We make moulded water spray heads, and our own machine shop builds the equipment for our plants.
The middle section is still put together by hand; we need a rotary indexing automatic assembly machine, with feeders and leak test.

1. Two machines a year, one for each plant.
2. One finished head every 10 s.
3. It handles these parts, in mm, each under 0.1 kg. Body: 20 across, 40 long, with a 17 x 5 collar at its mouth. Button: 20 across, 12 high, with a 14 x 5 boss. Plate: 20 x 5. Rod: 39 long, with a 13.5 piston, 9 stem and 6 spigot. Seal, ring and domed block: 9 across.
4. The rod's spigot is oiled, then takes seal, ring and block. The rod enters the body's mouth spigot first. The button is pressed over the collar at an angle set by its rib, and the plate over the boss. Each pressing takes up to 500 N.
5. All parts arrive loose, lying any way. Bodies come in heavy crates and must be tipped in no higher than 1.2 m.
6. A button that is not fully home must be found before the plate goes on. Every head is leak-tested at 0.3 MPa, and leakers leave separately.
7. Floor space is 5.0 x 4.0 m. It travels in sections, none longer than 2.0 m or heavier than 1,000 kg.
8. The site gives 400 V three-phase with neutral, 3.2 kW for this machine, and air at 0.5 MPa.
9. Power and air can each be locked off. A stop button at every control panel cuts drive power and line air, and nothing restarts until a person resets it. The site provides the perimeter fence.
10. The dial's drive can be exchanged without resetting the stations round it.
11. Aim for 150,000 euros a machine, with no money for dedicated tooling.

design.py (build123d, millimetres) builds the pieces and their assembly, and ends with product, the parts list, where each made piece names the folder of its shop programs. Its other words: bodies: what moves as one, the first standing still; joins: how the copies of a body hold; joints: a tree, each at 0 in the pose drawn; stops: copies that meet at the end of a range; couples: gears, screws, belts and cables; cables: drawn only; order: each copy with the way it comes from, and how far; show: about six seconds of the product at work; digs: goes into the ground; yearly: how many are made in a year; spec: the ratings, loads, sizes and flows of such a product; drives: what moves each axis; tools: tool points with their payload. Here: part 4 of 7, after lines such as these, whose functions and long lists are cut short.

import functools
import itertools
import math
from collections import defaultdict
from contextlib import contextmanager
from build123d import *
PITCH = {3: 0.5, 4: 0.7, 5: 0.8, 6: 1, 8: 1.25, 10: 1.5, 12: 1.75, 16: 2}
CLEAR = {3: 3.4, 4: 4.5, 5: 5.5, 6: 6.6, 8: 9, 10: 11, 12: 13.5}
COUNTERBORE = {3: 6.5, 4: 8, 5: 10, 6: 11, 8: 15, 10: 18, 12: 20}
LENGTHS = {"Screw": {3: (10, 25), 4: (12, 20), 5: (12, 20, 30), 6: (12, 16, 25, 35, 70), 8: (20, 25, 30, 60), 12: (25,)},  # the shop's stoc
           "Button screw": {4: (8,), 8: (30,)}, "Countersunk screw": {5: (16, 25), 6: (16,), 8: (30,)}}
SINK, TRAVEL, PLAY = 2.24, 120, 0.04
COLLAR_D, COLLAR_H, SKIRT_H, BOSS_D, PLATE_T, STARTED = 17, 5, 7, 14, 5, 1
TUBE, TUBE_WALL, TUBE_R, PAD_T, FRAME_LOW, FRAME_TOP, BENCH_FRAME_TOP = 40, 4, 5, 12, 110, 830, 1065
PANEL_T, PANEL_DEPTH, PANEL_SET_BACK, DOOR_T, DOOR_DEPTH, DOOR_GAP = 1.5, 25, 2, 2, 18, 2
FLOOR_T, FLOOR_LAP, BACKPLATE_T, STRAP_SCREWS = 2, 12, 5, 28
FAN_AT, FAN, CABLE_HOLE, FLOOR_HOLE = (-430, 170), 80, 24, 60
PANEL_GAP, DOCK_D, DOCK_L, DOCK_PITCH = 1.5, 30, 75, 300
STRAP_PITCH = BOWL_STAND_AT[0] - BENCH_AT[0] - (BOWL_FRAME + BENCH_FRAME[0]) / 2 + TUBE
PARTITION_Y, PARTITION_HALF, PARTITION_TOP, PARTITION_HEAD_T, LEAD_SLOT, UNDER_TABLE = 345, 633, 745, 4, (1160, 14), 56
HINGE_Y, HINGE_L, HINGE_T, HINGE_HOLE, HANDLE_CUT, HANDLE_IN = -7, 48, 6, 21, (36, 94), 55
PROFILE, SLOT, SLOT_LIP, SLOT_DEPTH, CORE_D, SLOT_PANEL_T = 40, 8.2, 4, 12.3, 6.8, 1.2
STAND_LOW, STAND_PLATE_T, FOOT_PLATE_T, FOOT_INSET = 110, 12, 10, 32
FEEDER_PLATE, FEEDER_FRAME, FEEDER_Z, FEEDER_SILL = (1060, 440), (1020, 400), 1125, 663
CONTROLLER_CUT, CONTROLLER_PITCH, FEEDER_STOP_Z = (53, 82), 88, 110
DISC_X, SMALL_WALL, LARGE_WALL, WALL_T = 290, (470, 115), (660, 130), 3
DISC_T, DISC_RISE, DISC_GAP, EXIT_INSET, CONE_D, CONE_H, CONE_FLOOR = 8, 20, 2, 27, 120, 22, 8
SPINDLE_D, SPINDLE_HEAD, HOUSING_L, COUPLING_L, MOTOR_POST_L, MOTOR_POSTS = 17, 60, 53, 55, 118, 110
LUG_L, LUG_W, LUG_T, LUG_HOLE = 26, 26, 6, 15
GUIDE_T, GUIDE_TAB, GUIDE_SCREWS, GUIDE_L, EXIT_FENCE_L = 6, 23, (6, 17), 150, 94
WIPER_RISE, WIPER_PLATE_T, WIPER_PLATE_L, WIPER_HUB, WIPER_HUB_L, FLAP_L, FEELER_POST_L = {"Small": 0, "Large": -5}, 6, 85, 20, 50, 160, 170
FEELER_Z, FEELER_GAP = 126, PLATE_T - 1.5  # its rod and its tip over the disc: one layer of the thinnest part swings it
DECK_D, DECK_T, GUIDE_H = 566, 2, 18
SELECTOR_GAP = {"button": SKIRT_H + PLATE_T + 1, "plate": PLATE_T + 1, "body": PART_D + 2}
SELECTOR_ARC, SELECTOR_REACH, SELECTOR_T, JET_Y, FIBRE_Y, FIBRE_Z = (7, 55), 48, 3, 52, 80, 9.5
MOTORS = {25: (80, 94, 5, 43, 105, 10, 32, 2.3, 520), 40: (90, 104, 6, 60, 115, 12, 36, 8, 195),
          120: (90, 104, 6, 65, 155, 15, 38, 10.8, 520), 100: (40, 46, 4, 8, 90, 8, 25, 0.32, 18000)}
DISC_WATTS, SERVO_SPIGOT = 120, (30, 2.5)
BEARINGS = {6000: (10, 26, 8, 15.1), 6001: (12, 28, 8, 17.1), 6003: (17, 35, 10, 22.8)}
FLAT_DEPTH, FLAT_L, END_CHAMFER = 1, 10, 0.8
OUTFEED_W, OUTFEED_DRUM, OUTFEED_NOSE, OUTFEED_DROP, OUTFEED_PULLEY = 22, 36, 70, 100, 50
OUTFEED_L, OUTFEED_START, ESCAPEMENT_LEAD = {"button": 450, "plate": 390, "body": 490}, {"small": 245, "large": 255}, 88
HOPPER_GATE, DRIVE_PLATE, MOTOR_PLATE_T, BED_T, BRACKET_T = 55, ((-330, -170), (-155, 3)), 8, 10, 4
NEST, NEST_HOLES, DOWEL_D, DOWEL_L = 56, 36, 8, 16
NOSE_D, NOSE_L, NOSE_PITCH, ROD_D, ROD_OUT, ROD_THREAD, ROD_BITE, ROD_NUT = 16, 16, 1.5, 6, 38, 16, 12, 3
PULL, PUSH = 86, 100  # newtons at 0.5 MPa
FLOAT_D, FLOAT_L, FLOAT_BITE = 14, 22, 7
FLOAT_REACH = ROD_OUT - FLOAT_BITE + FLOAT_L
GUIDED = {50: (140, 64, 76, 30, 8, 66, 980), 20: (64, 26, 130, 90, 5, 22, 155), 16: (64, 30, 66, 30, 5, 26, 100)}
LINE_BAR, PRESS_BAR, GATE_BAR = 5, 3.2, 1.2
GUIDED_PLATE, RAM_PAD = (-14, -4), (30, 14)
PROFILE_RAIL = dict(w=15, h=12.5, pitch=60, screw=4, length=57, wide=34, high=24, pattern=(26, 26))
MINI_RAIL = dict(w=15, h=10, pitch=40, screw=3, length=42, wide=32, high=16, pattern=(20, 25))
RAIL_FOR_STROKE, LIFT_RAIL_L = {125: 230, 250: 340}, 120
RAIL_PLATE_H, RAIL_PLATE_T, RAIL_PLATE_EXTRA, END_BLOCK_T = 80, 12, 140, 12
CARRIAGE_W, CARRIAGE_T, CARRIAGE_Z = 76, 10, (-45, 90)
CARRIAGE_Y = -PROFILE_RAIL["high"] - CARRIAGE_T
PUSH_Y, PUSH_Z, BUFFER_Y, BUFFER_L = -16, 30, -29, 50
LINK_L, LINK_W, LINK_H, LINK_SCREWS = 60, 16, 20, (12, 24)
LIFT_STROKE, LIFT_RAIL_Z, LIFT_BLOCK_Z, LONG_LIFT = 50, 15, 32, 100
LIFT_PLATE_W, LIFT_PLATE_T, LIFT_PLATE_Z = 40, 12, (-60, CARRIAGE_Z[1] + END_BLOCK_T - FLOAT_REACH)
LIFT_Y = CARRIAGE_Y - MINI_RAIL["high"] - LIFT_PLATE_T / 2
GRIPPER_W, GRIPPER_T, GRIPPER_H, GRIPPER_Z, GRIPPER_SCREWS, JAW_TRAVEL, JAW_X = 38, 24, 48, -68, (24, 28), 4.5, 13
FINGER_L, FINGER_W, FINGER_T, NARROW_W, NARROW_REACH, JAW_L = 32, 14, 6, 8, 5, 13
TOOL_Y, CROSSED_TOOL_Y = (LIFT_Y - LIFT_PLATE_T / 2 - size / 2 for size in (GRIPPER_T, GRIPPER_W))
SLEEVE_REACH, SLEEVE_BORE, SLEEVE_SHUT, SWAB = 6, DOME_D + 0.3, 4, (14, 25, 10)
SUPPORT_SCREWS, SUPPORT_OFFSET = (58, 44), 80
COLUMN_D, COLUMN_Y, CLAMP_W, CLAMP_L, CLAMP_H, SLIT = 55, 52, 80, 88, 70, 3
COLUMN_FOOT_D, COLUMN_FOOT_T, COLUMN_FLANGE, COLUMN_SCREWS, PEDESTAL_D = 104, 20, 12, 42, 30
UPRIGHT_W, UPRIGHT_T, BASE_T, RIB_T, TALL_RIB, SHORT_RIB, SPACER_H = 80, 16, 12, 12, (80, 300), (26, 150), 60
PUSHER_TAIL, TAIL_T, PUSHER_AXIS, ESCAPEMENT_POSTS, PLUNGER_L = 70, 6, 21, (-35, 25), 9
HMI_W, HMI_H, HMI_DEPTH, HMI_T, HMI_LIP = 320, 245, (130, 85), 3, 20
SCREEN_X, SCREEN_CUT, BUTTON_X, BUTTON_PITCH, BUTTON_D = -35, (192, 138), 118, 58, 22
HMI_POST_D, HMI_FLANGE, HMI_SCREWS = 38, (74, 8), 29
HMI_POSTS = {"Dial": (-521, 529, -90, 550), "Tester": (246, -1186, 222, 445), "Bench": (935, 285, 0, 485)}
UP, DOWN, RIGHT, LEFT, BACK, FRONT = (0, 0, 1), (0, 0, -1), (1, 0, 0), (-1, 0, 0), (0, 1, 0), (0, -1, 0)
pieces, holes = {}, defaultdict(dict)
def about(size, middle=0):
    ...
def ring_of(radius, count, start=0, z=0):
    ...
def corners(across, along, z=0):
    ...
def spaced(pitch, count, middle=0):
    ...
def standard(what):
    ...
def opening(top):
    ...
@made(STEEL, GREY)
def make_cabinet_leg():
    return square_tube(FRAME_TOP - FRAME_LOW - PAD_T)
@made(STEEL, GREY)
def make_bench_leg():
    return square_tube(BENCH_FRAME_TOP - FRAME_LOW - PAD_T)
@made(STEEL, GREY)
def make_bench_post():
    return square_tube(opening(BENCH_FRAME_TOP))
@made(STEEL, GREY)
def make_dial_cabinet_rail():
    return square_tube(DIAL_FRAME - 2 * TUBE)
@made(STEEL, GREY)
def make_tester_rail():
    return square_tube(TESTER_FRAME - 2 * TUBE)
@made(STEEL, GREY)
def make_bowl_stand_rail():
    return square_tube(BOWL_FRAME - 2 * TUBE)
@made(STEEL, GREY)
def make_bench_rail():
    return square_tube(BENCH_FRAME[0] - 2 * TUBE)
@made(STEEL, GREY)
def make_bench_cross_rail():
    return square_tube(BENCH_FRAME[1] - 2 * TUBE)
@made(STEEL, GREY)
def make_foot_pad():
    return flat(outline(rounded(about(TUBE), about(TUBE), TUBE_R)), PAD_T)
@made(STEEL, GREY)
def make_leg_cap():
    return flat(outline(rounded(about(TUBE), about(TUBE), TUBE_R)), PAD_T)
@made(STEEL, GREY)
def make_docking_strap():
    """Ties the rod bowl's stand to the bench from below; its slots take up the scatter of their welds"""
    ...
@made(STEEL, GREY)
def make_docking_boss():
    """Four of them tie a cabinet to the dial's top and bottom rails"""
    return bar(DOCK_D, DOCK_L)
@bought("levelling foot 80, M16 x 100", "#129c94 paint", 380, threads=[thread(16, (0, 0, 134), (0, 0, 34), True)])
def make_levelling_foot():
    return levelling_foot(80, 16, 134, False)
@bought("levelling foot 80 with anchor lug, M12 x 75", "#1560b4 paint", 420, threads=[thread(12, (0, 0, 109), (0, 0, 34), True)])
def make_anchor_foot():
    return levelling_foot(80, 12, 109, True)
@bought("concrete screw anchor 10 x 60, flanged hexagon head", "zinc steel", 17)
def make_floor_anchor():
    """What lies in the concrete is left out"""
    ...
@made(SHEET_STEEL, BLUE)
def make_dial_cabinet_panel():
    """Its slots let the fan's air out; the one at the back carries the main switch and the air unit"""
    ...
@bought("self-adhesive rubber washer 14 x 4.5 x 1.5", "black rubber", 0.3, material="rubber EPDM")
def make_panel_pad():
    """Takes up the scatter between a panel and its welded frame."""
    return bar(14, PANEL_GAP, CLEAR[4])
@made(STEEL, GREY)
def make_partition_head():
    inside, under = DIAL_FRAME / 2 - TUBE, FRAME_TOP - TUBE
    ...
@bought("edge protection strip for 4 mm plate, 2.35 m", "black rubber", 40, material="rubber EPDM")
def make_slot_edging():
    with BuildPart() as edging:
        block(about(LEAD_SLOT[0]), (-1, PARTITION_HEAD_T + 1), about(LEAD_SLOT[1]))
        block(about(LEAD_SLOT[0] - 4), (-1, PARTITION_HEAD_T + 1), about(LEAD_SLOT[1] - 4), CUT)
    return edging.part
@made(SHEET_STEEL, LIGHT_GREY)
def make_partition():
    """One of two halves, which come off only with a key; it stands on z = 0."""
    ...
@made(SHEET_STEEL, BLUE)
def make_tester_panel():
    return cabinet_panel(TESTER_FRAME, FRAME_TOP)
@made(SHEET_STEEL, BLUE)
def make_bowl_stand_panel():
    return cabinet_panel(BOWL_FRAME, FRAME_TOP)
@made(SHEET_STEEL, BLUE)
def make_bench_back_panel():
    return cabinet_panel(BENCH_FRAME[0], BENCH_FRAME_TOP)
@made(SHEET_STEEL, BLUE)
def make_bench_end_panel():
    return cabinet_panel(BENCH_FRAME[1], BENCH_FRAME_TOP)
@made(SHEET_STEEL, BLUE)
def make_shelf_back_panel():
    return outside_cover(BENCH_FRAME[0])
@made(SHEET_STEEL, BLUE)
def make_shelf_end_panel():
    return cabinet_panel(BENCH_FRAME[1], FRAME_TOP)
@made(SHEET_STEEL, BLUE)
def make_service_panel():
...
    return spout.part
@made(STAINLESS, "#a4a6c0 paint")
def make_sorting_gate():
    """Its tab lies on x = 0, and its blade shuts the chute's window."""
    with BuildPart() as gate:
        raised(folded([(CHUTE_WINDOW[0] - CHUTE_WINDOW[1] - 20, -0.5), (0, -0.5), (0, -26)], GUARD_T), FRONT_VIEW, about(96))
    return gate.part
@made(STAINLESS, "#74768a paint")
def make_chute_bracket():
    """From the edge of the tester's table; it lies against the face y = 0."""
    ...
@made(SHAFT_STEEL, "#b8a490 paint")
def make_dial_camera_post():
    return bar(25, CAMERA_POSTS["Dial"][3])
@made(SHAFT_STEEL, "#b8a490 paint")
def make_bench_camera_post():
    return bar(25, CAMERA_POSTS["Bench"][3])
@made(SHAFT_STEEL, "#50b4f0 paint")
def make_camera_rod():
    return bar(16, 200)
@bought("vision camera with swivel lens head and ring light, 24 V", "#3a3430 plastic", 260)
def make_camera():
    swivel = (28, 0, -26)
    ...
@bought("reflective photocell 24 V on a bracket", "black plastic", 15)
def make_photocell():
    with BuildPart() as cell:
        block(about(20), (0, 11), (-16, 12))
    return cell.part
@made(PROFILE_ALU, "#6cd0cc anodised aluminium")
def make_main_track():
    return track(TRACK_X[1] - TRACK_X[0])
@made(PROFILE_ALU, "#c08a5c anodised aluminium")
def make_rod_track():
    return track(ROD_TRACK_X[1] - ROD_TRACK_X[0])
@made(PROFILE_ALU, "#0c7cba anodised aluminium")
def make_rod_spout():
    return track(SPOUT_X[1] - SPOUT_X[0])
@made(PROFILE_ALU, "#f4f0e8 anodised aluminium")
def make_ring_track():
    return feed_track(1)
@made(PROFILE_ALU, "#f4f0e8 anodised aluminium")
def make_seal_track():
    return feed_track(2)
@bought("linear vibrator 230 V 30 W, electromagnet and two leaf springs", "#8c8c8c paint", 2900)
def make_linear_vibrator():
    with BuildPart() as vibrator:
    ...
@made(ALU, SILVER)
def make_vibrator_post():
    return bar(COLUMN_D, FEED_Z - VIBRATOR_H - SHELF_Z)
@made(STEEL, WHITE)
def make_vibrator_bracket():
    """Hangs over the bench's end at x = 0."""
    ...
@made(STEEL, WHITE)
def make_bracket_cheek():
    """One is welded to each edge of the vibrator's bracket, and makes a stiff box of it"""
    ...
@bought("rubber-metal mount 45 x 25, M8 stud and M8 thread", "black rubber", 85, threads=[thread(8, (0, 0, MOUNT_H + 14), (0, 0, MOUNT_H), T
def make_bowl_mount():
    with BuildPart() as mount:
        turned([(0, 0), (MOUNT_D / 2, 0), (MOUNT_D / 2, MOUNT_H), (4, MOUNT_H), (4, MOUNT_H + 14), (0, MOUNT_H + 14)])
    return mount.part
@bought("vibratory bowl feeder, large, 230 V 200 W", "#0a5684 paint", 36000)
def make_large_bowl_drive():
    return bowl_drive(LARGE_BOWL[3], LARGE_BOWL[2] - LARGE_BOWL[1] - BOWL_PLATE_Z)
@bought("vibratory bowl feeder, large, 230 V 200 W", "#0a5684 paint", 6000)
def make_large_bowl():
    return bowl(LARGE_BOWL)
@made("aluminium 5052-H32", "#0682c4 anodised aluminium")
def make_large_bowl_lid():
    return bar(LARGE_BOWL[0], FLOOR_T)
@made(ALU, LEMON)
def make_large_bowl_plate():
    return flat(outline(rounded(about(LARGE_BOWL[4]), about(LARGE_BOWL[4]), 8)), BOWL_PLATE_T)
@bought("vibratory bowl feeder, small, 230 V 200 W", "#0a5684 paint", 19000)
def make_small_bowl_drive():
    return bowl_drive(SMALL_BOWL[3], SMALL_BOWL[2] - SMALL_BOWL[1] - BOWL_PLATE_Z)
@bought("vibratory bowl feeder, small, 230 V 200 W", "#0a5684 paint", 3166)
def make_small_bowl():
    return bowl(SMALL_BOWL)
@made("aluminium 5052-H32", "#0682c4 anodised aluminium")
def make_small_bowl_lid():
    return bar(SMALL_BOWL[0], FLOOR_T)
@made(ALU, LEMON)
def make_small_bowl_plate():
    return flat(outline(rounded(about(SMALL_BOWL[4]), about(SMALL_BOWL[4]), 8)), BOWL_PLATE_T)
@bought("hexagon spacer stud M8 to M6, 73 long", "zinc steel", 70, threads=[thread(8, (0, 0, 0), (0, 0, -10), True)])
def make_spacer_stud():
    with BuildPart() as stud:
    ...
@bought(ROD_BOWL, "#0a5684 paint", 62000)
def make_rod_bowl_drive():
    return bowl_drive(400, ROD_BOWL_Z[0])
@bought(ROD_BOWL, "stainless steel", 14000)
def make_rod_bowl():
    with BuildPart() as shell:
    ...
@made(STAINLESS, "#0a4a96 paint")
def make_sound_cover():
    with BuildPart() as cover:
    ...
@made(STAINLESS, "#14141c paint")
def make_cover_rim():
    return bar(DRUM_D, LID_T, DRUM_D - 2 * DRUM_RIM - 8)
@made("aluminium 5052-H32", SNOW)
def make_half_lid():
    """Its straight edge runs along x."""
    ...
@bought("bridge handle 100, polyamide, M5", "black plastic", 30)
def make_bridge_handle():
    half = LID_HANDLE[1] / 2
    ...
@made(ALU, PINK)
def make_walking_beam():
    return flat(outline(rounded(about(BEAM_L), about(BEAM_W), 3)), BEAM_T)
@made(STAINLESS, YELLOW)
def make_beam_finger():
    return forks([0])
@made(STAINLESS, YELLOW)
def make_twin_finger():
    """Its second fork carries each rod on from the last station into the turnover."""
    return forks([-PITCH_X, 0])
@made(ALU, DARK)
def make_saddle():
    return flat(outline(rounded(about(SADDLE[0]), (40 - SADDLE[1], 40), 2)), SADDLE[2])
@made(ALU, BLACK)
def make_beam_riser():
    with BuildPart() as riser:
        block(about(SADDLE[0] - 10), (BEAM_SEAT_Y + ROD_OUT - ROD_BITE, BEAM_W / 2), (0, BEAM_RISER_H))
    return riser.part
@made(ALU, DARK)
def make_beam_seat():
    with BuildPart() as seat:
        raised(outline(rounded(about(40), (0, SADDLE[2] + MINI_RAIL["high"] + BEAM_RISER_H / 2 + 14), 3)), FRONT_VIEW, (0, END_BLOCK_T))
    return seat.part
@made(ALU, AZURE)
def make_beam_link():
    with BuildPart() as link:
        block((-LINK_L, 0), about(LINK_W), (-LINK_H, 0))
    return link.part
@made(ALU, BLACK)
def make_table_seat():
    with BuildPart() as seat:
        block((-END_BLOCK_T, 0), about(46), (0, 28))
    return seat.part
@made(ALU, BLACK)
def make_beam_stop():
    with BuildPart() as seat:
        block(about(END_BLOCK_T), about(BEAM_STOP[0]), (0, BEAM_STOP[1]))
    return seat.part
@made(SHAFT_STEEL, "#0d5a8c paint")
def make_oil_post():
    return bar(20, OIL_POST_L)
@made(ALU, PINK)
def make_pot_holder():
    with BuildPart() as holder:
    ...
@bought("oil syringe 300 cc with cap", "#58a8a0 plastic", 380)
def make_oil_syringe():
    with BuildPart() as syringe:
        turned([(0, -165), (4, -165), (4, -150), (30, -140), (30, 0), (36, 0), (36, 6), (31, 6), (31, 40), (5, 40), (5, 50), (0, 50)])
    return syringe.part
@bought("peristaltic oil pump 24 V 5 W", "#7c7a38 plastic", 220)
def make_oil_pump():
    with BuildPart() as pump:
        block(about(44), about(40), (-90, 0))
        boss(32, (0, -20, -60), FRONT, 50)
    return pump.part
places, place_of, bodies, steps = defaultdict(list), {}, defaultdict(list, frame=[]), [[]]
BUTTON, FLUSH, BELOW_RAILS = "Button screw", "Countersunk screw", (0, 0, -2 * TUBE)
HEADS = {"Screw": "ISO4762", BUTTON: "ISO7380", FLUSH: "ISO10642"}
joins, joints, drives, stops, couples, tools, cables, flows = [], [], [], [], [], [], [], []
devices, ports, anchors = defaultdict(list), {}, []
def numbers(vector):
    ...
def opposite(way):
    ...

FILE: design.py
class Unit:
    """A sub-assembly with axes of its own; what is put in it belongs to its body."""

    def __init__(self, at=Location(), body="frame"):
        self.at, self.body = at, body

    def inner(self, shift=(0, 0, 0), turn=(0, 0, 0), body=None):
        return Unit(self.at * Pos(*shift) * Rot(*turn), body or self.body)

    def aimed(self, point, way, across=None):
        """A unit at that point, with its z along way and its x along across."""
        return Unit(self.at * Location(Plane(origin=point, x_dir=across, z_dir=way)), self.body)

    def riding(self, other):
        """The same axes, on the other's body."""
        return Unit(self.at, other.body)

    def point(self, p):
        return (self.at * Pos(*p)).position

    def way(self, v):
        return self.point(v) - self.at.position

    def lay(self, name, shift=(0, 0, 0), turn=(0, 0, 0)):
        places[name].append(self.inner(shift, turn).at)
        copy = f"{name}-{len(places[name])}"
        place_of[copy] = places[name][-1]
        bodies[self.body].append(copy)
        return copy

    def step(self, copies, way=UP, travel=TRAVEL, then=None, **more):
        """They come from that way; then is a further move on their way out."""
        out = self.way(way).normalized()
        moves = {"path": [numbers(out * travel), numbers(self.way(then))]} if then else {"from": numbers(out), "travel": travel}
        steps[-1].append({"put": list(copies), **moves, **more})

    def put(self, name, shift=(0, 0, 0), turn=(0, 0, 0), way=UP, travel=TRAVEL):
        copy = self.lay(name, shift, turn)
        self.step([copy], way, travel)
        return copy

    def put_sheet(self, make, side, way):
        """A flat sheet that is drawn on +y; for side -1 it is turned over to the same place on -y."""
        sheet, other = make.blank(), lambda v: Vector(v.X, side * v.Y, v.Z)
        own = Plane(sheet.center(), z_dir=sheet.faces().sort_by(SortBy.AREA)[-1].normal_at())
        over = Location(Plane(other(own.origin), other(own.x_dir), other(own.z_dir) * side)) * Location(own).inverse()
        copy = Unit(self.at * over, self.body).lay(make.name)
        self.step([copy], way, 20)
        return copy

    @contextmanager
    def aside(self, way=UP, travel=TRAVEL, then=None):
        """What is put meanwhile is built on the bench, and then comes in as one."""
        steps.append([])
        yield
        group = steps.pop()
        name = group[0].get("group") or group[0]["put"][0]
        steps[-1].append({"group": f"{name} set", "steps": group})
        self.step([f"@{name} set"], way, travel, then)

    def hole(self, copy, point, way, *bores, **more):
        """A hole in that copy's piece; bores are (diameter, depth)."""
        own = Unit(place_of[copy].inverse() * self.at)
        at, along, name = numbers(own.point(point)), numbers(own.way(way)), copy.rpartition("-")[0]
        key, entry = tuple(round(v, 2) for v in (*at, *along)), {"at": at, "along": along, "bores": bores, **more}
        holes[name][key] = max(holes[name].get(key, entry), entry, key=lambda h: h["bores"][0][1] * ("tap" in h))

    def tapped(self, copy, point, way, d, bite, wall=None, pitch=None):
        """A thread through a wall, or a blind one for a screw that goes in by bite."""
        pitch = pitch or PITCH[d]
        deep = math.ceil(bite + 1.5 * pitch)
        self.hole(copy, point, way, *([(d, wall)] if wall else [(d, deep), (round(d - pitch, 1), math.ceil(deep + 2 * pitch))]), tap=d, pitch=pitch)

    def fastener(self, kind, standard, size, points, way, travel, then=None):
        """Standard parts with their z along way, from where they come."""
        pieces[f"{kind} {size}"] = {"bought": f"{standard} {size}"}
        copies = [self.aimed(p, way).lay(f"{kind} {size}") for p in points]
        for copy in copies:
            self.step([copy], way, travel, then)
        return copies

    def screws(self, d, points, way, through, grip, into, wall=None, sunk=0, bite=None, head="Screw", then=None):
        """Screws driven along way from points on a face: grip is what they pass, wall what they are tapped through, sunk their counterbore."""
        bite = bite or min(wall or 99, 1.5 * d)
        length = min(LENGTHS[head][d], key=lambda n: abs(n - (grip - sunk + bite)) + 9 * (n < grip - sunk + min(bite, 0.9 * d)) + 0.01 * n)
        for k, p in enumerate(points):
            for n, copy in enumerate([through] if isinstance(through, str) else through):
                sink = {"countersink": round(SINK * d, 2)} if head == FLUSH and n == 0 else {}
                self.hole(copy, p, way, (CLEAR[d], grip), *([(COUNTERBORE[d], sunk)] if sunk else []), **sink)
            if into:
                self.tapped(into if isinstance(into, str) else into[k], Vector(p) + Vector(way) * grip, way, d, length + sunk - grip, wall)
        return self.fastener(head, HEADS[head], f"M{d}x{length}", [Vector(p) + Vector(way) * sunk for p in points], opposite(way), length + sunk + 2, then)

    def bolts(self, d, points, way, through, grip, head="Screw", then=None):
        """Screws with nuts behind."""
        self.screws(d, points, way, through, grip, None, bite=1.3 * d, head=head, then=then)
        self.nuts(d, [Vector(p) + Vector(way) * grip for p in points], way, 2 * d)

    def slot_nuts(self, points, out, along):
        """Hammer nuts, dropped into a profile's slot and turned across it."""
        copies = [self.aimed(p, out, along).lay("Slot nut") for p in points]
        for copy, p in zip(copies, points):
            self.step([copy], out, 12, turn={"at": numbers(self.point(p)), "axis": numbers(self.way(out)), "angle": 90})
        return copies

    def dowels(self, points, way, first, depth=None, proud=DOWEL_L / 2):
        """Pins pressed into the first piece, from its face at these points."""
        for p in points:
            self.hole(first, p, opposite(way), (DOWEL_D, depth or DOWEL_L - proud + 1.5), ream=True)
            join(self.aimed(Vector(p) - Vector(way) * (DOWEL_L - proud), way).put("Dowel", travel=DOWEL_L), first, "press")

    def set_screw(self, d, tip, way, into, wall):
        """A set screw that is driven along way through a hub until its tip bears at that point."""
        length = d + 1 if d < 6 else d
        self.tapped(into, Vector(tip) - Vector(way) * wall, way, d, wall, wall + 0.3 * d)
        return self.fastener("Set screw", "ISO4026", f"M{d}x{length}", [Vector(tip) - Vector(way) * length], opposite(way), wall + 2)

    def nuts(self, d, points, way, travel, thin=False, pitch=None):
        kind = ("Thin nut", "ISO4035") if thin else ("Nut", "ISO4032")
        return self.fastener(*kind, f"M{d}x{pitch}" if pitch else f"M{d}", points, way, travel)

    def joint(self, name, kind, axis, span=None, at=(0, 0, 0), **more):
        """A new body that moves on this one; gives its unit."""
        joints.append({"name": name, "type": kind, "on": self.body, "moves": name, "at": numbers(self.point(at)), "axis": numbers(self.way(axis)),
                       **({"range": list(span)} if span else {}), **more})
        return Unit(self.at, name)


def drive(unit, by, rated, peak, speed, brake=False):
    drives.append({"joint": unit.body, "by": list(by), "rated": rated, "peak": peak, "speed": speed, "brake": brake})


def stop(unit, at, *between):
    stops.append({"joint": unit.body, "at": at, "between": list(between)})


def join(first, second, how):
    joins.append([first, second, how])


# ---------------------------------------------------------------- fitting the handlers

def guide(unit, kind, rail, length, carriage, on, wall, moving, *spots):
    """A rail along the unit's x, standing on its z = 0, and its carriages slid on to these spots."""
    bar_copy = unit.put(rail, travel=20)
    pitch, sunk = kind["pitch"], kind["screw"] + 1.5
    unit.screws(kind["screw"], [(x, 0, kind["h"]) for x in spaced(pitch, (length - 20) // pitch + 1)], DOWN, bar_copy, kind["h"], on, wall, sunk)
    return [unit.riding(moving).put(carriage, (at, 0, 0), way=RIGHT, travel=length / 2 - at + kind["length"] / 2 + 2) for at in spots]


def air_cylinder(unit, stroke, seat, moving, pushes, out=0, speed=400, direct=True, floating=False):
    """A round cylinder screwed into its seat at the unit's origin; its rod goes along x into what it pushes, or into a floating joint, and is locked there by a nut."""
    unit.tapped(seat, (0, 0, 0), RIGHT, NOSE_D, END_BLOCK_T, END_BLOCK_T, NOSE_PITCH)
    mover = unit.riding(moving)
    rod_end = ROD_OUT + out - (FLOAT_BITE if floating else ROD_BITE)
    mover.tapped(pushes, (rod_end + FLOAT_L * floating, 0, 0), RIGHT, ROD_D, ROD_BITE)
    pair = unit.lay(f"Cylinder {stroke}"), mover.lay(f"Piston rod {stroke}", (out, 0, 0))
    if direct:
        with unit.aside(LEFT, rod_end + FLOAT_L * floating + ROD_BITE + 5):
            unit.step(pair)
            mover.nuts(ROD_D, [(rod_end - ROD_NUT, 0, 0)], RIGHT, ROD_THREAD + 2, thin=True)
            if floating:
                mover.put("Floating joint", (rod_end, 0, 0), way=RIGHT, travel=FLOAT_BITE + 2)
        drive(moving, pair, PULL, PUSH, speed)
    else:  # a rack leaves no room for the nut, and takes threadlocker
        unit.step(pair, LEFT, ROD_OUT + out + 5)
    ports[moving.body] = unit, stroke
    return pair


def stroke_stops(moving, span, pair):
    for at in span:
        stop(moving, at, *pair)


def buffer(unit, point, way, into, gap):
    """A shock absorber through an end block, whose inner face is at point; its nose stands gap further along way."""
    outer = Vector(point) - Vector(way) * END_BLOCK_T
    unit.tapped(into, outer, way, 8, END_BLOCK_T, END_BLOCK_T, 1)
    absorber = unit.aimed(Vector(point) + Vector(way) * gap, way).put("Shock absorber", way=DOWN, travel=gap + END_BLOCK_T + 2)
    unit.nuts(8, [outer], opposite(way), 12, thin=True, pitch=1)
    return absorber


def gripper(unit, name, on, finger="Finger", crossed=False):
    """Hangs on the face of a plate; the unit's origin is under the middle of its body. Crossed, its jaws close across the slide."""
    axes = unit.inner(turn=(0, 0, 90 * crossed))
    jaws = [axes.inner(turn=(0, 0, angle)).joint(f"{name} jaw {k + 1}", "slide", LEFT, (0, JAW_TRAVEL)) for k, angle in enumerate((0, 180))]
    with unit.aside(FRONT, 40):
        body, *slides = copies = [axes.lay("Gripper"), *(jaw.lay("Gripper jaw") for jaw in jaws)]
        unit.step(copies)
        for jaw, slide in zip(jaws, slides):
            jaw.screws(4, [(JAW_X + FINGER_T, 0, -8)], LEFT, jaw.put(finger, (JAW_X, 0, -2), way=RIGHT, travel=20), FINGER_T, slide, wall=6)
            drive(jaw, (body, slide), 30, 30, 50)  # one valve works both jaws, which a pinion inside keeps in step
            stroke_stops(jaw, (0, JAW_TRAVEL), (slide, body))
    if crossed:
        unit.screws(4, [(0, GRIPPER_W / 2 + LIFT_PLATE_T, z) for z in about(20, GRIPPER_SCREWS[1])], FRONT, on, LIFT_PLATE_T, body, sunk=6)
    else:
        unit.screws(4, [(x, -GRIPPER_T / 2, GRIPPER_SCREWS[1]) for x in about(GRIPPER_SCREWS[0])], BACK, body, GRIPPER_T, on, LIFT_PLATE_T, sunk=10)
    ports[f"{name} gripper"] = unit, 0
    tools.append({"on": body, "at": numbers(unit.point((0, 0, -FINGER_L))), "payload_kg": 0.1})


def swab(unit, on):
    """The oil hand's tool, on the axes of a gripper."""
    d, length, socket = SWAB
    with unit.aside(FRONT, 40):
        holder = unit.put("Swab holder")
        unit.hole(holder, (0, 0, SWAB_Z + length - socket), UP, (d, socket))
        join(unit.put("Oil swab", (0, 0, SWAB_Z), way=DOWN, travel=socket + 2), holder, "press")
    unit.screws(4, [(x, -GRIPPER_T / 2, GRIPPER_SCREWS[1]) for x in about(GRIPPER_SCREWS[0])], BACK, holder, GRIPPER_T, on, LIFT_PLATE_T, sunk=10)


def carriage_on(unit, name, seat):
    carriage = unit.put(name, way=FRONT, travel=40)
    unit.screws(4, [(x, CARRIAGE_Y, z) for x, z, _ in corners(*PROFILE_RAIL["pattern"])], BACK, carriage, CARRIAGE_T, seat, sunk=3, bite=5)
    return carriage


@contextmanager
def lift(unit, name, carriage, plate="Lift plate"):
    """The upright slide on a carriage; gives its body and its plate, and what is put meanwhile comes in with that plate."""
    rising = unit.joint(f"{name} lift", "slide", DOWN, (0, LIFT_STROKE))
    [runner] = guide(unit.aimed((0, CARRIAGE_Y, LIFT_RAIL_Z), FRONT, UP), MINI_RAIL, "Lift rail", LIFT_RAIL_L, "Lift block", carriage, CARRIAGE_T, rising, LIFT_BLOCK_Z - LIFT_RAIL_Z)
    with rising.aside(FRONT, 40):
        plate = rising.put(plate)
        yield rising, plate
    along, across = MINI_RAIL["pattern"]
    rising.screws(3, [(x, LIFT_Y - LIFT_PLATE_T / 2, LIFT_BLOCK_Z + z) for x, z, _ in corners(across, along)], BACK, plate, LIFT_PLATE_T, runner, sunk=5.5, bite=3.5)
    top = CARRIAGE_Z[1] + END_BLOCK_T
    seat = unit.put("Lift seat", (0, 0, CARRIAGE_Z[1]), travel=30)
    unit.screws(4, [(x, CARRIAGE_Y + CARRIAGE_T / 2, top) for x in about(24)], DOWN, seat, END_BLOCK_T, carriage, bite=8)
    stroke_stops(rising, (0, LIFT_STROKE), air_cylinder(unit.inner((0, LIFT_Y, top), (0, 90, 0)), LIFT_STROKE, seat, rising, plate, speed=250, floating=True))


def support_screws(x=0, y=0):
    return [(x + u, y, v) for u, v, _ in corners(*SUPPORT_SCREWS)]


def slide(unit, name, stroke, hand, support, out=0, offset=0, wall=None, carriage="Carriage"):
    """A level slide on its support. The origin is the middle of the rail plate's front; the rod runs out toward hand times x, and stands out by out."""
    half, at = (stroke + RAIL_PLATE_EXTRA) / 2, out - stroke / 2
    level = unit.inner(turn=(0, 90 - 90 * hand, 0))
    sliding = level.joint(f"{name} slide", "slide", RIGHT, (-out, stroke - out))
    plate = level.put(f"Rail plate {stroke}", way=FRONT, travel=40)
    unit.screws(6, support_screws(offset), BACK, plate, RAIL_PLATE_T, support, wall, sunk=6.5, bite=10)
    length = RAIL_FOR_STROKE[stroke]
    [runner] = guide(level.inner(turn=(90, 0, 0)), PROFILE_RAIL, f"Rail {length}", length, "Rail block", plate, RAIL_PLATE_T, sliding, at)
    upright_way = unit.inner((hand * at, 0, 0), body=sliding.body)
    carriage = carriage_on(upright_way, carriage, runner)
    link = sliding.put("Link plate", (out - half - END_BLOCK_T + FLOAT_REACH, PUSH_Y, PUSH_Z), way=LEFT, travel=75)
    sliding.screws(4, [(at + x, CARRIAGE_Y, PUSH_Z) for x in LINK_SCREWS], BACK, carriage, CARRIAGE_T, link, sunk=4.5)
    seat = level.put("Cylinder seat", (-half, 0, 0), way=LEFT, travel=20)
    end = level.put("Stop block", (half, 0, 0), way=RIGHT, travel=20)
    for side, piece, value in ((-1, seat, -out), (1, end, stroke - out)):
        level.screws(5, [(side * (half + END_BLOCK_T), RAIL_PLATE_T / 2, z) for z in about(36)], (-side, 0, 0), piece, END_BLOCK_T, plate)
        stop(sliding, value, carriage, buffer(level, (side * half, BUFFER_Y, 0), (-side, 0, 0), piece, (RAIL_PLATE_EXTRA - CARRIAGE_W) / 2))
    air_cylinder(level.inner((-half - END_BLOCK_T, PUSH_Y, PUSH_Z)), stroke, seat, sliding, link, out, floating=True)
    return upright_way, carriage


def handler(unit, name, stroke, hand, support, out=0, offset=0, wall=None, longer=0, finger="Finger", crossed=False):
    """A pick-and-place unit: slide, lift and gripper, or without a finger a swab."""
    upright_way, carriage = slide(unit, name, stroke, hand, support, out, offset, wall)
    with lift(upright_way, name, carriage, "Long lift plate" if longer else "Lift plate") as (rising, plate):
        tool = rising.inner((0, CROSSED_TOOL_Y if crossed else TOOL_Y, GRIPPER_Z - longer))
        if finger:
            gripper(tool, name, plate, finger, crossed)
        else:
            swab(tool, plate)


@contextmanager
def on_column(unit, column, high, table, table_t, lean=0):
    """A round column with its clamp at that height; what is put meanwhile slides down it with the clamp."""
    with Unit().aside(Vector(UP) + Vector(unit.at.position.X, unit.at.position.Y).normalized() * 0.04 + unit.way(BACK) * lean, 300):
        foot = unit.put("Column foot")
        post = unit.put(column, (0, 0, COLUMN_FOOT_T))
        unit.screws(12, [(0, 0, 0)], UP, foot, COLUMN_FOOT_T, post, sunk=12.5)
    unit.screws(8, ring_of(COLUMN_SCREWS, 4, 45, COLUMN_FLANGE), DOWN, foot, COLUMN_FLANGE, table, table_t)
    with unit.aside(UP, CLAMP_H + 10):
        clamp = unit.put("Column clamp", (0, 0, high))
        pinch = RAIL_PLATE_T - COLUMN_Y + CLAMP_L - 11
        unit.screws(6, [(-CLAMP_W / 2, pinch, high + z) for z in about(36)], RIGHT, clamp, (CLAMP_W + SLIT) / 2, clamp, sunk=20, bite=13)
        yield unit.inner((0, -COLUMN_Y, high)), clamp
    join(clamp, post, "clamp")


@contextmanager
def on_upright(unit, name, size, high, table, table_t, lean=0):
    """A ribbed upright that faces -y; what is put meanwhile comes in with it."""
    reach = {"Tall": TALL_RIB, "Short": SHORT_RIB}[size][0]
    with unit.aside((0, -lean, 1), 300):
        base, plate = unit.put(f"{size} base"), unit.put(name)
        unit.screws(6, [(x, UPRIGHT_T / 2, 0) for x in about(50)], UP, base, BASE_T, plate, sunk=6.5, bite=12)
        gusset = unit.put(f"{size} rib", (0, UPRIGHT_T, BASE_T), way=BACK)
        unit.screws(6, [(0, UPRIGHT_T + reach - 12, 0)], UP, base, BASE_T, gusset, sunk=6.5)
        unit.screws(6, [(0, 0, BASE_T + z) for z in (30, reach + 20)], BACK, plate, UPRIGHT_T, gusset, sunk=6.5, bite=6.5)
        yield unit.inner((0, 0, high)), plate
    unit.screws(8, [(x, y, BASE_T) for x in about(52) for y in range(UPRIGHT_T + 16, UPRIGHT_T + reach, 48)], DOWN, base, BASE_T, table, table_t)


def spacer_on(unit, name, plate):
    """A spacer before an upright; gives the axes on its front."""
    piece = unit.put(f"{name} spacer", way=FRONT, travel=20)
    unit.screws(6, support_screws(y=UPRIGHT_T), FRONT, plate, UPRIGHT_T, piece)
    return unit.inner((0, -SPACERS[name], 0)), piece


def press_on(unit, name, bore, support, pressure=LINE_BAR):
    """A guided cylinder on the front of its support; gives the axes under its plate, and its ram."""
    _, thick, high, stroke, screw, pitch, newtons = GUIDED[bore]
    fixed = unit.inner((0, -thick / 2, -high / 2))
    ram = fixed.joint(name, "slide", DOWN, (0, stroke))
    pair = fixed.lay(f"Guided cylinder {bore}"), ram.lay(f"Guided ram {bore}")
    unit.step(pair, FRONT, 20)
    unit.screws(screw, [(x, -thick, 0) for x in about(pitch)], BACK, pair[0], thick, support, sunk=max(screw + 1, thick - 48))
    newtons = round(newtons * pressure / LINE_BAR)
    drive(ram, pair, round(0.83 * newtons), newtons, 100)
    stroke_stops(ram, (0, stroke), pair)
    ports[name] = fixed, bore
    return ram.inner((0, 0, GUIDED_PLATE[0])), pair[1]


def plunger(unit, mouth, way, into, wall):
    """A ball plunger through a wall; its ball stands out of the mouth along way, and is set by its thread."""
    unit.tapped(into, Vector(mouth) - Vector(way) * wall, way, 4, wall, wall + 0.5)
    unit.aimed(Vector(mouth) - Vector(way) * PLUNGER_L, opposite(way)).put("Ball plunger", travel=wall + 2)


# ---------------------------------------------------------------- fitting the frames

def sides(unit, size):
    """Front, right, back and left of a frame: axes on its outer face, which looks toward -y, and the width between its legs."""
    return [(unit.inner(turn=(0, 0, 90 * k)).inner((0, -size[1 - k % 2] / 2, 0)), size[k % 2] - 2 * TUBE) for k in range(4)]


def left_leg(side, wide):
    return side.inner((-(wide + TUBE) / 2, TUBE / 2, 0))


def weld(piece, *others):
    for other in others:
        join(piece, other, "weld")


def level_foot(unit, under, pad, wall):
    unit.tapped(pad, (0, 0, under), UP, 16, wall, wall)
    with unit.aside(DOWN, 40):
        unit.put("Levelling foot", (0, 0, -unit.at.position.Z))
        unit.nuts(16, [(0, 0, under - 14.8)], UP, 60)


def earth_stud(unit, into, wall):
    """A ring terminal on bare metal, under a screw of its own; gives its axes."""
    unit.screws(4, [(0, 0, 1)], DOWN, unit.put("Ring terminal", travel=10), 1, into, wall, bite=5, head=BUTTON)
    return unit


class Cabinet:
    """A welded frame of square tube on levelling feet."""

    def __init__(self, middle, size, top, leg, rails, feet=4):
        self.unit, self.top = Unit().inner((*middle, 0)), top
        self.sides, self.size = sides(self.unit, size), size
        self.legs, self.caps, self.low, self.high, pads = [], [], [], [], []
        spots = [left_leg(*side) for side in self.sides]
        for spot in spots:
            pads.append(spot.put("Foot pad", (0, 0, FRAME_LOW - PAD_T)))
            self.legs.append(spot.put(leg, (0, 0, FRAME_LOW)))
            self.caps.append(spot.put("Leg cap", (0, 0, top - PAD_T)))
            weld(self.legs[-1], pads[-1], self.caps[-1])
        for k, (side, wide) in enumerate(self.sides):
            for row, z in ((self.low, FRAME_LOW + TUBE / 2), (self.high, top - TUBE / 2)):
                row.append(side.aimed((-wide / 2, TUBE / 2, z), RIGHT, BACK).put(rails[k % 2], way=RIGHT, travel=45))
                weld(row[-1], *self.legs_of(k))
        if feet == 4:
            self.earth = earth_stud(self.sides[1][0].aimed((60, TUBE, top - TUBE / 2), BACK, RIGHT), self.high[1], TUBE_WALL)
        for spot, pad in list(zip(spots, pads))[-feet:]:
            level_foot(spot, FRAME_LOW - PAD_T, pad, PAD_T)
        self.middle = (FRAME_LOW + top) / 2

    def legs_of(self, k):
        return self.legs[k], self.legs[(k + 1) % 4]

    def table(self, name, z):
        self.plate, self.t = self.unit.put(name, (0, 0, z)), z - self.top
        spots = [left_leg(*side).point((0, 0, z)) for side in self.sides]
        Unit().screws(8, spots, DOWN, self.plate, self.t, self.caps, PAD_T, head=FLUSH)

    def panel(self, k, name, fittings=None, comes_from=FRONT):
        side, wide = self.sides[k]
        unit, rows = side.inner((0, PANEL_SET_BACK, self.middle)), about(opening(self.top) - 160)
        with unit.aside(comes_from, 60):
            panel = unit.put(name)
            for way, z in itertools.product((-1, 1), rows):
                join(unit.aimed((way * (wide / 2 - PANEL_GAP), TUBE / 2 - PANEL_SET_BACK, z), (way, 0, 0)).put("Panel pad", travel=5), panel, "glue")
            if fittings:
                fittings(unit, panel)
        for way, leg in zip((-1, 1), self.legs_of(k)):
            spots = [(way * (wide / 2 - PANEL_GAP - PANEL_T), TUBE / 2 - PANEL_SET_BACK, z) for z in rows]
            unit.screws(4, spots, (way, 0, 0), panel, PANEL_T + PANEL_GAP, leg, TUBE_WALL, bite=4.5, head=BUTTON, then=(0, 28, 0))

    def cover(self, k, name):
        side, wide = self.sides[k]
        sheet = side.put(name, way=FRONT, travel=20)
        for z, rail in ((FRAME_LOW + TUBE / 2, self.low[k]), (self.top - TUBE / 2, self.high[k])):
            side.screws(4, [(x, -PANEL_T, z) for x in about(wide - 170)], BACK, sheet, PANEL_T, rail, TUBE_WALL, head=BUTTON)

    def docking_bosses(self, k, pitch, on):
        """Welded to that side at the heights of the dial cabinet's rails; gives their axes and copies."""
        spots = [self.sides[k][0].aimed((x, 0, z), FRONT) for x in about(pitch) for z in (FRAME_LOW + TUBE / 2, FRAME_TOP - TUBE / 2)]
        bosses = [spot.put("Docking boss", travel=10) for spot in spots]
        for copy, tube in zip(bosses, on):
            weld(copy, tube)
        return list(zip(spots, bosses))

    def controls(self, name, rows):
        """A backplate inside the back rails, with its devices in rows of (height, names)."""
        unit = self.unit.inner((0, self.size[1] / 2 - TUBE, 0))
        with unit.aside(FRONT, 60):
            plate = unit.put(f"{name} backplate")
            for z, names in rows:
                x = -sum(DEVICES[n][0] + 25 for n in names) / 2
                for n in names:
                    mount_device(unit.inner((x + (DEVICES[n][0] + 25) / 2, -BACKPLATE_T, z)), name, n, plate, BACKPLATE_T)
                    x += DEVICES[n][0] + 25
        for z, rail in ((FRAME_LOW + TUBE / 2 + 8, self.low[2]), (self.top - TUBE / 2 - 8, self.high[2])):
            unit.screws(4, [(x, -BACKPLATE_T, z) for x in about(BACKPLATES[name][0] - 40)], BACK, plate, BACKPLATE_T, rail, TUBE_WALL, bite=7)
        return unit.inner((0, -BACKPLATE_T, 0)), plate


def mount_device(unit, cabinet, name, plate, wall):
    copy = unit.put(name, way=FRONT, travel=20)
    unit.screws(4, [(0, -3, z) for z in about(lug_pitch(name))], BACK, copy, 3, plate, wall, bite=5, head=BUTTON)
    devices[cabinet, name].append(unit)


def fan_on(unit, panel):
    x, z = FAN_AT
    fan = unit.put("Fan", (x, PANEL_T, z), way=BACK, travel=20)
    unit.screws(4, [(x + u, 0, z + v) for u, v, _ in corners(71.5, 71.5)], BACK, panel, PANEL_T, fan, head=BUTTON)


def supply_on(unit, panel):
    """The main switch and the air unit, where a hand reaches them."""
    for name, x in (("Main switch", -520), ("Air unit", -360)):
        spot = unit.inner((x, 0, 200))
        copy = spot.put(name, way=FRONT, travel=20)
        spot.bolts(5, [(0, -3, z) for z in about(lug_pitch(name))], BACK, [copy, panel], 3 + PANEL_T)
        devices["Dial", name].append(spot)


def partition(head, floor):
    unit = Unit().inner((0, PARTITION_Y, FRAME_LOW + TUBE + FLOOR_T))
    for middle in about(PARTITION_HALF):
        sheet, columns = unit.lay("Partition", (middle, 0, 0)), about(PARTITION_HALF - 160, middle)
        unit.step([sheet], FRONT, 60, (-math.copysign(60, middle), 0, PROFILE + 1))
        Unit().screws(4, [(x, PARTITION_Y - PANEL_T, PARTITION_TOP - 12) for x in columns], BACK, sheet, PANEL_T, head, PARTITION_HEAD_T, head=BUTTON)
        unit.bolts(5, [(x, -14, PANEL_T) for x in columns], DOWN, [sheet, floor], PANEL_T + FLOOR_T, then=(0, 0, 60))


def hang_door(unit, name, kind, pull, jamb, post, slotted, catch_at, meets=None):
    """A door in the middle of its opening, hinged on -x, with its pull and its catch; meets is an angle and the neighbour that ends its swing."""
    wide, high = DOORS[name]
    axis_x, rows = 1 - wide / 2, about(high - 170)
    leaf = unit.joint(f"{name} {len(places[name]) + 1}".lower(), "hinge", DOWN, (0, meets[0] if meets else 90), (axis_x, HINGE_Y, 0), holds_by="hand")
    into = catch_at.slot_nuts([(PROFILE / 2, PROFILE, 0)], BACK, UP) if slotted else post
    catch = catch_at.put("Door catch", way=BACK, travel=60)
    if slotted:
        catch_at.screws(6, [(PROFILE / 2, PROFILE + 5, 0)], FRONT, catch, 5, into, 9, bite=9)
    else:
        catch_at.screws(4, [(PROFILE / 2, PROFILE + 5, z) for z in about(20)], FRONT, catch, 5, into, TUBE_WALL, bite=7)
    nuts = [unit.slot_nuts([(axis_x - HINGE_HOLE, 0, z + v) for v in about(28)], FRONT, UP) if slotted else jamb for z in rows]
    hinges = []
    with unit.aside(FRONT, 60):
        sheet = leaf.put(name)
        join(leaf.put(pull, (wide / 2 - HANDLE_IN, 0, 0), way=FRONT, travel=25), sheet, "snap")
        for z in rows:
            hinges.append((unit.lay(f"{kind} hinge", (axis_x, 0, z)), leaf.lay(f"{kind} hinge leaf", (axis_x, 0, z))))
            unit.step(hinges[-1], FRONT, 20)
            leaf.bolts(5, [(axis_x + HINGE_HOLE, -HINGE_T, z + v) for v in about(28)], BACK, [hinges[-1][1], sheet], HINGE_T + DOOR_T, FLUSH)
    for z, pair, into in zip(rows, hinges, nuts):
        d, wall = (6, 9) if slotted else (5, TUBE_WALL)
        unit.screws(d, [(axis_x - HINGE_HOLE, -HINGE_T, z + v) for v in about(28)], BACK, pair[0], HINGE_T, into, wall, bite=1.5 * d, head=FLUSH)
    stop(leaf, 0, sheet, catch)
    stop(leaf, *((meets[0], sheet, meets[1]) if meets else (90, *hinges[0][::-1])))


def double_door(side, name, z, kind, pull, legs, post, slotted, meets=(None, None)):
    wide = DOORS[name][0]
    for k, leg in enumerate(legs):
        unit = side.inner((0, 0, z), (0, 180 * k, 0)).inner((-(wide + PROFILE) / 2, 0, 0))
        hang_door(unit, name, kind, pull, leg, post, slotted, unit.inner((wide / 2, 0, 90)), meets[k])


class Stand:
    """Four legs of slotted profile; rails slide down their slots."""

    def __init__(self, unit, size, low, legs, rails):
        self.unit, self.sides, self.rails = unit, sides(unit, size), rails
        self.spots = [left_leg(*side) for side in self.sides]
        self.legs = [spot.put(leg, (0, 0, low)) for spot, leg in zip(self.spots, legs)]
        self.drop = FEEDER_Z + PROFILE

    def legs_of(self, k):
        return self.legs[k], self.legs[(k + 1) % 4]

    def rail(self, k, z, way=UP, travel=TRAVEL):
        side, wide = self.sides[k]
        copy = side.lay(self.rails[k % 2], (-wide / 2, PROFILE / 2, z), (0, 90, 0))
        side.step([copy], way, travel)
        for end, leg in zip((-1, 1), self.legs_of(k)):
            self.connect(side, (end * wide / 2, PROFILE / 2, z), (-end, 0, 0), copy, leg)
        return copy

    @staticmethod
    def connect(unit, point, way, into, slotted):
        """A button screw in the end of a profile; its head slides in the slot of the next, and is driven through a key hole there."""
        unit.screws(8, [Vector(point) - Vector(way) * SLOT_LIP], way, [], SLOT_LIP, into, bite=26, head=BUTTON)
        if slotted:
            unit.hole(slotted, Vector(point) - Vector(way) * PROFILE, way, (7, PROFILE))

    def lower(self, k, z):
        with self.unit.aside(UP, self.drop - z):
            return self.rail(k, z)

    def panel(self, k, name, z):
        unit = self.sides[k][0].inner((0, (PROFILE - SLOT) / 2 + 0.1, z))
        return unit, unit.put(name, travel=self.drop - z + 250)

    def ladder(self, k, sill, top):
        """Two rails with a post between; gives the post."""
        side, wide = self.sides[k]
        with side.aside(UP, self.drop - sill):
            post = side.put("Large feeder rail", (0, PROFILE / 2, sill + PROFILE / 2))
            for z, way in ((sill, 1), (top, -1)):
                self.connect(side, (0, PROFILE / 2, z + way * PROFILE / 2), (0, 0, way), post, None)
                side.hole(self.rail(k, z, RIGHT, wide / 2 + 30), (0, PROFILE / 2, z - PROFILE / 2), UP, (7, PROFILE))
        return post

    def feet(self):
        for spot, leg in zip(self.spots, self.legs):
            plate = spot.put("Foot plate", (0, 0, STAND_LOW - FOOT_PLATE_T), way=DOWN, travel=20)
            spot.screws(8, [(0, 0, STAND_LOW - FOOT_PLATE_T)], UP, plate, FOOT_PLATE_T, leg, bite=10)
            level_foot(spot.inner((FOOT_INSET, FOOT_INSET, 0)), STAND_LOW - FOOT_PLATE_T, plate, FOOT_PLATE_T)

    def top(self, name, z):
        plate = self.unit.put(name, (0, 0, z))
        Unit().screws(8, [spot.point((0, 0, z)) for spot in self.spots], DOWN, plate, STAND_PLATE_T, self.legs, bite=18, head=FLUSH)
        return plate


def speed_controllers(unit, panel, name, count):
    for x in spaced(CONTROLLER_PITCH, count):
        box = unit.put("Speed controller", (x, 0, 0), way=FRONT, travel=125)
        unit.bolts(3, [(x, -5, z) for z in about(CONTROLLER_CUT[1] + 12)], BACK, [box, panel], 5 + SLOT_PANEL_T)
        devices[name, "Speed controller"].append(unit.inner((x, 0, 0)))
    bond = unit.aimed((0, SLOT_PANEL_T, -CONTROLLER_CUT[1]), BACK, RIGHT)
    bond.bolts(3, [(0, 0, -SLOT_PANEL_T)], UP, [panel, bond.put("Ring terminal", travel=10)], SLOT_PANEL_T + 1)
    ports[f"{name} panel earth"] = bond, 0
    unit.hole(panel, (0, 0, FEEDER_STOP_Z), BACK, (BUTTON_D + 0.4, SLOT_PANEL_T))
    unit.aimed((0, 0, FEEDER_STOP_Z), FRONT).put("Stop button", travel=50)
    unit.aimed((0, SLOT_PANEL_T, FEEDER_STOP_Z), BACK).put("Button nut", travel=45)
    ports[f"{name} stop"] = unit.inner((0, 0, FEEDER_STOP_Z)), 0


def touch_panel(name, cabinet, table_z):
    x, y, angle, length = HMI_POSTS[name]
    unit, flange_t = Unit().inner((x, y, table_z), (0, 0, angle)), HMI_FLANGE[1]
    case = unit.inner((0, 0, flange_t + length))
    face = Unit(case.at * HMI_FACE)
    with unit.aside(UP, 200):
        flange, post, box = unit.put("Post flange"), unit.put(f"{name} panel post", (0, 0, flange_t)), case.put("Panel box")
        weld(post, flange, box)
        for side in (-1, 1):
            weld(case.put("Panel box end", (side * (HMI_W - HMI_T) / 2, 0, 0), way=(side, 0, 0), travel=20), box)
        join(unit.aimed((0, 0, 0), DOWN).put("Cable bush", travel=12), flange, "press")
        join(case.put("Cable bush", (0, 0, HMI_T), travel=12), box, "press")
        screen = face.inner((SCREEN_X, 0, 0))
        bezel = screen.lay("Touch panel")
        screen.step([bezel, screen.lay("Touch screen")], FRONT, 45)
        screen.screws(3, [(u, -7, v) for u, v, _ in corners(SCREEN_CUT[0] + 13, SCREEN_CUT[1] - 10)], BACK, bezel, 7, box, HMI_T, sunk=4, bite=7)
        for z, kind in zip(spaced(BUTTON_PITCH, 3), ("Start button", "Stop button", "Selector")):
            face.aimed((BUTTON_X, 0, z), FRONT).put(kind, travel=50)
            face.aimed((BUTTON_X, HMI_T, z), BACK).put("Button nut", travel=45)
        back = HMI_DEPTH[0] / 2 + PANEL_T
        cover = case.put("Panel box cover", (0, back - PANEL_T, 0), way=BACK, travel=20)
        case.screws(3, [(u, back, HMI_H / 2 + v) for u, v, _ in corners(HMI_W - 50, HMI_H - 26)], FRONT, cover, PANEL_T, box, HMI_T)
    unit.screws(6, ring_of(HMI_SCREWS, 4, 0, flange_t), DOWN, flange, flange_t, cabinet.plate, cabinet.t, bite=9)
    unit.hole(cabinet.plate, (0, 0, 0), DOWN, (CABLE_HOLE + 6, cabinet.t))
    ports[f"{name} panel"] = unit, face


def docking_strap(x, y, angle, rails):
    unit = Unit().inner((x, y, FRAME_LOW - 4), (0, 0, angle))
    strap = unit.put("Docking strap", way=DOWN, travel=20)
    for v, rail in zip(about(STRAP_PITCH), rails):
        unit.screws(4, [(u, v, 0) for u in about(STRAP_SCREWS)], UP, [strap] * (v > 0), 4, rail, TUBE_WALL, head=BUTTON)


def dock(bosses, cabinet, k):
    for (spot, copy), rail in zip(bosses, [cabinet.low[k], cabinet.high[k]] * 2):
        way_in = tuple((spot.at.inverse() * Pos(-400, -400, 300)).position)  # through the open front, beside the tester
        spot.screws(8, [(0, 0, DOCK_L + TUBE)], DOWN, rail, TUBE, copy, bite=20, then=way_in if rail in cabinet.high else None)


def stand_post(unit, name, cabinet, d=8):
    """A post on a table plate, screwed from below."""
    post = unit.put(name, travel=20)
    unit.screws(d, [(0, 0, -cabinet.t)], UP, cabinet.plate, cabinet.t, post, then=BELOW_RAILS)
    return post


def sensor_arm(unit, size, clamp, rod, length, sensor, reach):
    """A cross clamp on a post, with its rod along x and a sensor on the rod's end, reach away."""
    post_d, rod_d = size
    apart = (post_d + rod_d) / 2 + 2
    holder = unit.put(clamp, travel=130)
    unit.set_screw(5, (0, -post_d / 2, 0), BACK, holder, 7)
    with unit.aside(RIGHT, length - reach + post_d + 20):
        unit.aimed((reach - length, apart, 0), RIGHT).put(rod)
        head = unit.put(sensor, (reach - min(rod_d, 12), apart, 0), way=RIGHT, travel=35)
        unit.set_screw(4, (reach - 12, apart, -rod_d / 2), UP, head, 7 + (rod_d > 10))
    unit.set_screw(5, (0, apart + rod_d / 2, 0), FRONT, holder, 7)


# ---------------------------------------------------------------- fitting the feeders

def gear_motor(unit, watts, plate, t, turning, slotted=False):
    """A gear motor under a plate that lies on the unit's z = 0; its shaft belongs to turning."""
    _, circle, screw, _, _, shaft, length, torque, speed = MOTORS[watts]
    if watts != 100 and not slotted:
        unit.hole(plate, (0, 0, 0), UP, (shaft + 4, t))
    pair = unit.lay(f"Motor {watts}"), unit.riding(turning).lay(f"Motor shaft {watts}")
    unit.step(pair, DOWN, length + 2)
    unit.screws(screw, ring_of(circle / 2, 4, 45, t), DOWN, [] if slotted else plate, t, pair[0], sunk=4.5 * (watts == 100), bite=1.2 * screw)
    drive(turning, pair, torque, round((3 if watts == 100 else 1.2) * torque, 2), speed)
    ports[turning.body] = unit, watts


def on_flat(unit, watts, z, hub, radius, d=5):
    """A set screw through a hub of that radius, onto the flat of a motor's shaft."""
    flat_x = MOTORS[watts][5] / 2 - 1
    unit.set_screw(d, (flat_x, 0, z), LEFT, hub, radius - flat_x)


def ball_bearing(unit, number, housing, turning, way=UP, travel=12):
    """Pressed into its seat from way; gives the inner ring."""
    pair = unit.lay(f"Bearing {number}"), unit.riding(turning).lay(f"Inner ring {number}")
    unit.step(pair, way, travel)
    join(pair[0], housing, "press")
    return pair[1]


def belt_couple(follower, driver, wheels, belt):
    couples.append({"follows": follower.body, "drive": driver.body, "between": list(wheels), "belt": belt})

def disc_drive(unit, name, size, plate):
    """Housing, spindle, motor and disc; the origin is on the plate's top."""
    turning, under = unit.joint(f"{name} disc", "hinge", DOWN), -STAND_PLATE_T
    with unit.aside(DOWN, 30):
        housing = unit.put("Bearing housing", (0, 0, under))
        rings = [ball_bearing(unit.inner((0, 0, under - z)), 6003, housing, turning, way) for z, way in ((BEARINGS[6003][2], UP), (HOUSING_L, DOWN))]
    unit.screws(6, ring_of(36, 4, 0, under - 10), UP, housing, 10, plate, STAND_PLATE_T, bite=10)
    spindle = turning.put("Spindle")
    for ring in rings:
        join(ring, spindle, "press")
    low = under - HOUSING_L
    sleeve = turning.put("Coupling", (0, 0, low), way=DOWN, travel=30)
    turning.set_screw(6, (SPINDLE_D / 2 - FLAT_DEPTH, 0, sum(SPINDLE_FLAT) / 2), LEFT, sleeve, 17 + FLAT_DEPTH - SPINDLE_D / 2)
    spots, motor_t = corners(MOTOR_POSTS, MOTOR_POSTS), MOTOR_PLATE_T + 2
    posts = [unit.put("Motor post", (x, y, under - MOTOR_POST_L), way=DOWN, travel=20) for x, y, _ in spots]
    unit.screws(6, spots, DOWN, plate, STAND_PLATE_T, posts, bite=12)
    motor = unit.inner((0, 0, under - MOTOR_POST_L - motor_t))
    with unit.aside(DOWN, 30):
        motor_plate = motor.put("Motor plate")
        gear_motor(motor, DISC_WATTS, motor_plate, motor_t, turning)
        ports[f"{name} earth"] = earth_stud(motor.aimed((0, -MOTOR_POSTS / 2 - 3, 0), DOWN, LEFT), motor_plate, motor_t), 0
    motor.screws(6, spots, UP, motor_plate, motor_t, posts, bite=10)
    on_flat(motor.riding(turning), DISC_WATTS, 29, sleeve, 17, 6)
    turning.dowels([(20, 0, SPINDLE_TOP)], UP, spindle, SPINDLE_TOP - 2)  # drives the disc, so that the centre screw takes no torque
    disc, top = turning.put(f"{size} disc", (0, 0, SPINDLE_TOP)), DISC_RISE + DECK_T * (size == "Large")
    turning.hole(disc, (20, 0, top), DOWN, (DOWEL_D + 0.1, top - SPINDLE_TOP))
    turning.put("Disc cone", (0, 0, top))
    turning.screws(8, [(0, 0, top + CONE_H)], DOWN, [], top + CONE_H - SPINDLE_TOP, spindle, sunk=CONE_H - CONE_FLOOR)
    turning.hole(disc, (0, 0, top), DOWN, (CLEAR[8], top - SPINDLE_TOP))


def disc_wall(unit, name, size, plate):
    """The wall with its lugs, selector, wiper and feeler, and the floor of its exit."""
    diameter, high = {"Small": SMALL_WALL, "Large": LARGE_WALL}[size]
    radius, line = diameter / 2, diameter / 2 - EXIT_INSET
    nose = unit.inner((line, OUTFEED_NOSE - OUTFEED_START[size.lower()], 0))
    with unit.aside(UP, 30):
        floor = unit.put(f"{size} exit")
        for way, rail in ((-1, "Exit guide"), (1, "Exit fence")):
            x = way * (OUTFEED_W / 2 + 1 + GUIDE_T / 2)
            copy = nose.put(rail, (x, 0, 0), way=(way, 0, 0), travel=20)
            nose.screws(4, [(x + way * GUIDE_T / 2, y, DISC_RISE / 2) for y in GUIDE_SCREWS], (-way, 0, 0), copy, GUIDE_T, floor, OUTFEED_W + 2)
    unit.screws(4, [(line + 3, y, DISC_RISE) for y in (-132, -148)], DOWN, floor, DISC_RISE, plate, STAND_PLATE_T, sunk=7, bite=7)
    lug_spots = [unit.inner(turn=(0, 0, angle)).inner((radius, 0, 0)) for angle in (45, 135, 225)]
    with unit.aside(UP, 80):
        wall = unit.put(f"{size} wall")
        lugs = [spot.put("Wall lug", way=RIGHT, travel=10) for spot in lug_spots]
        feeler = unit.inner((0, radius, DISC_RISE), (0, 0, 90))
        feeler_lug = feeler.put("Wall lug", way=RIGHT, travel=10)
        seat = unit.put("Wiper plate", (radius, 0, high + WIPER_RISE[size]), way=RIGHT, travel=10)
        blade = unit.put(f"{size} selector", (0, 0, DISC_RISE + SELECTOR_GAP[name]), way=(-1, -1, 0), travel=20)
        weld(wall, *lugs, feeler_lug, seat, blade)
        for part, ahead, z in (("Air fitting", JET_Y, PLATE_T - 1 if size == "Small" else FIBRE_Z), ("Fibre sensor", FIBRE_Y, FIBRE_Z)):
            spot = unit.inner(turn=(0, 0, round(math.degrees(ahead / radius)))).aimed((radius, 0, DISC_RISE + z), RIGHT)
            spot.tapped(wall, (0, 0, 0), DOWN, 5, WALL_T, WALL_T + 0.5)
            spot.put(part, travel=10)
            ports[f"{name} {part.lower()}"] = spot, 0
        post = feeler.put("Feeler post", (LUG_HOLE, 0, LUG_T))
        feeler.screws(6, [(LUG_HOLE, 0, 0)], UP, feeler_lug, LUG_T, post)
        sensor_arm(feeler.inner((LUG_HOLE, 0, FEELER_Z), (0, 0, 180)), (12, 10), "Feeler clamp", "Feeler rod", 135, "Level feeler", 105)
        motor = unit.aimed((radius + WIPER_PLATE_T, 0, high + WIPER_RISE[size]), LEFT, BACK)
        wiping = motor.joint(f"{name} wiper", "hinge", DOWN)
        gear_motor(motor, 25, seat, WIPER_PLATE_T, wiping)
        start, flap_z = 13, 13 + WIPER_HUB_L - 13
        hub = wiping.put("Wiper hub", (0, 0, start), travel=25)
        wiping.hole(hub, (0, 0, start), UP, (MOTORS[25][5], 22), ream=True)
        on_flat(wiping, 25, start + 8, hub, WIPER_HUB / 2, 4)
        flap = wiping.inner((WIPER_HUB / 2, 0, flap_z), (0, 0, -90))
        flap.screws(4, [(0, 3, z) for z in about(12)], FRONT, flap.put("Wiper flap", way=BACK, travel=5), 3, hub, WIPER_HUB, bite=9)
    for spot, lug in zip(lug_spots, lugs):
        spot.screws(6, [(LUG_HOLE, 0, LUG_T)], DOWN, lug, LUG_T, plate, STAND_PLATE_T, bite=10)
    return floor
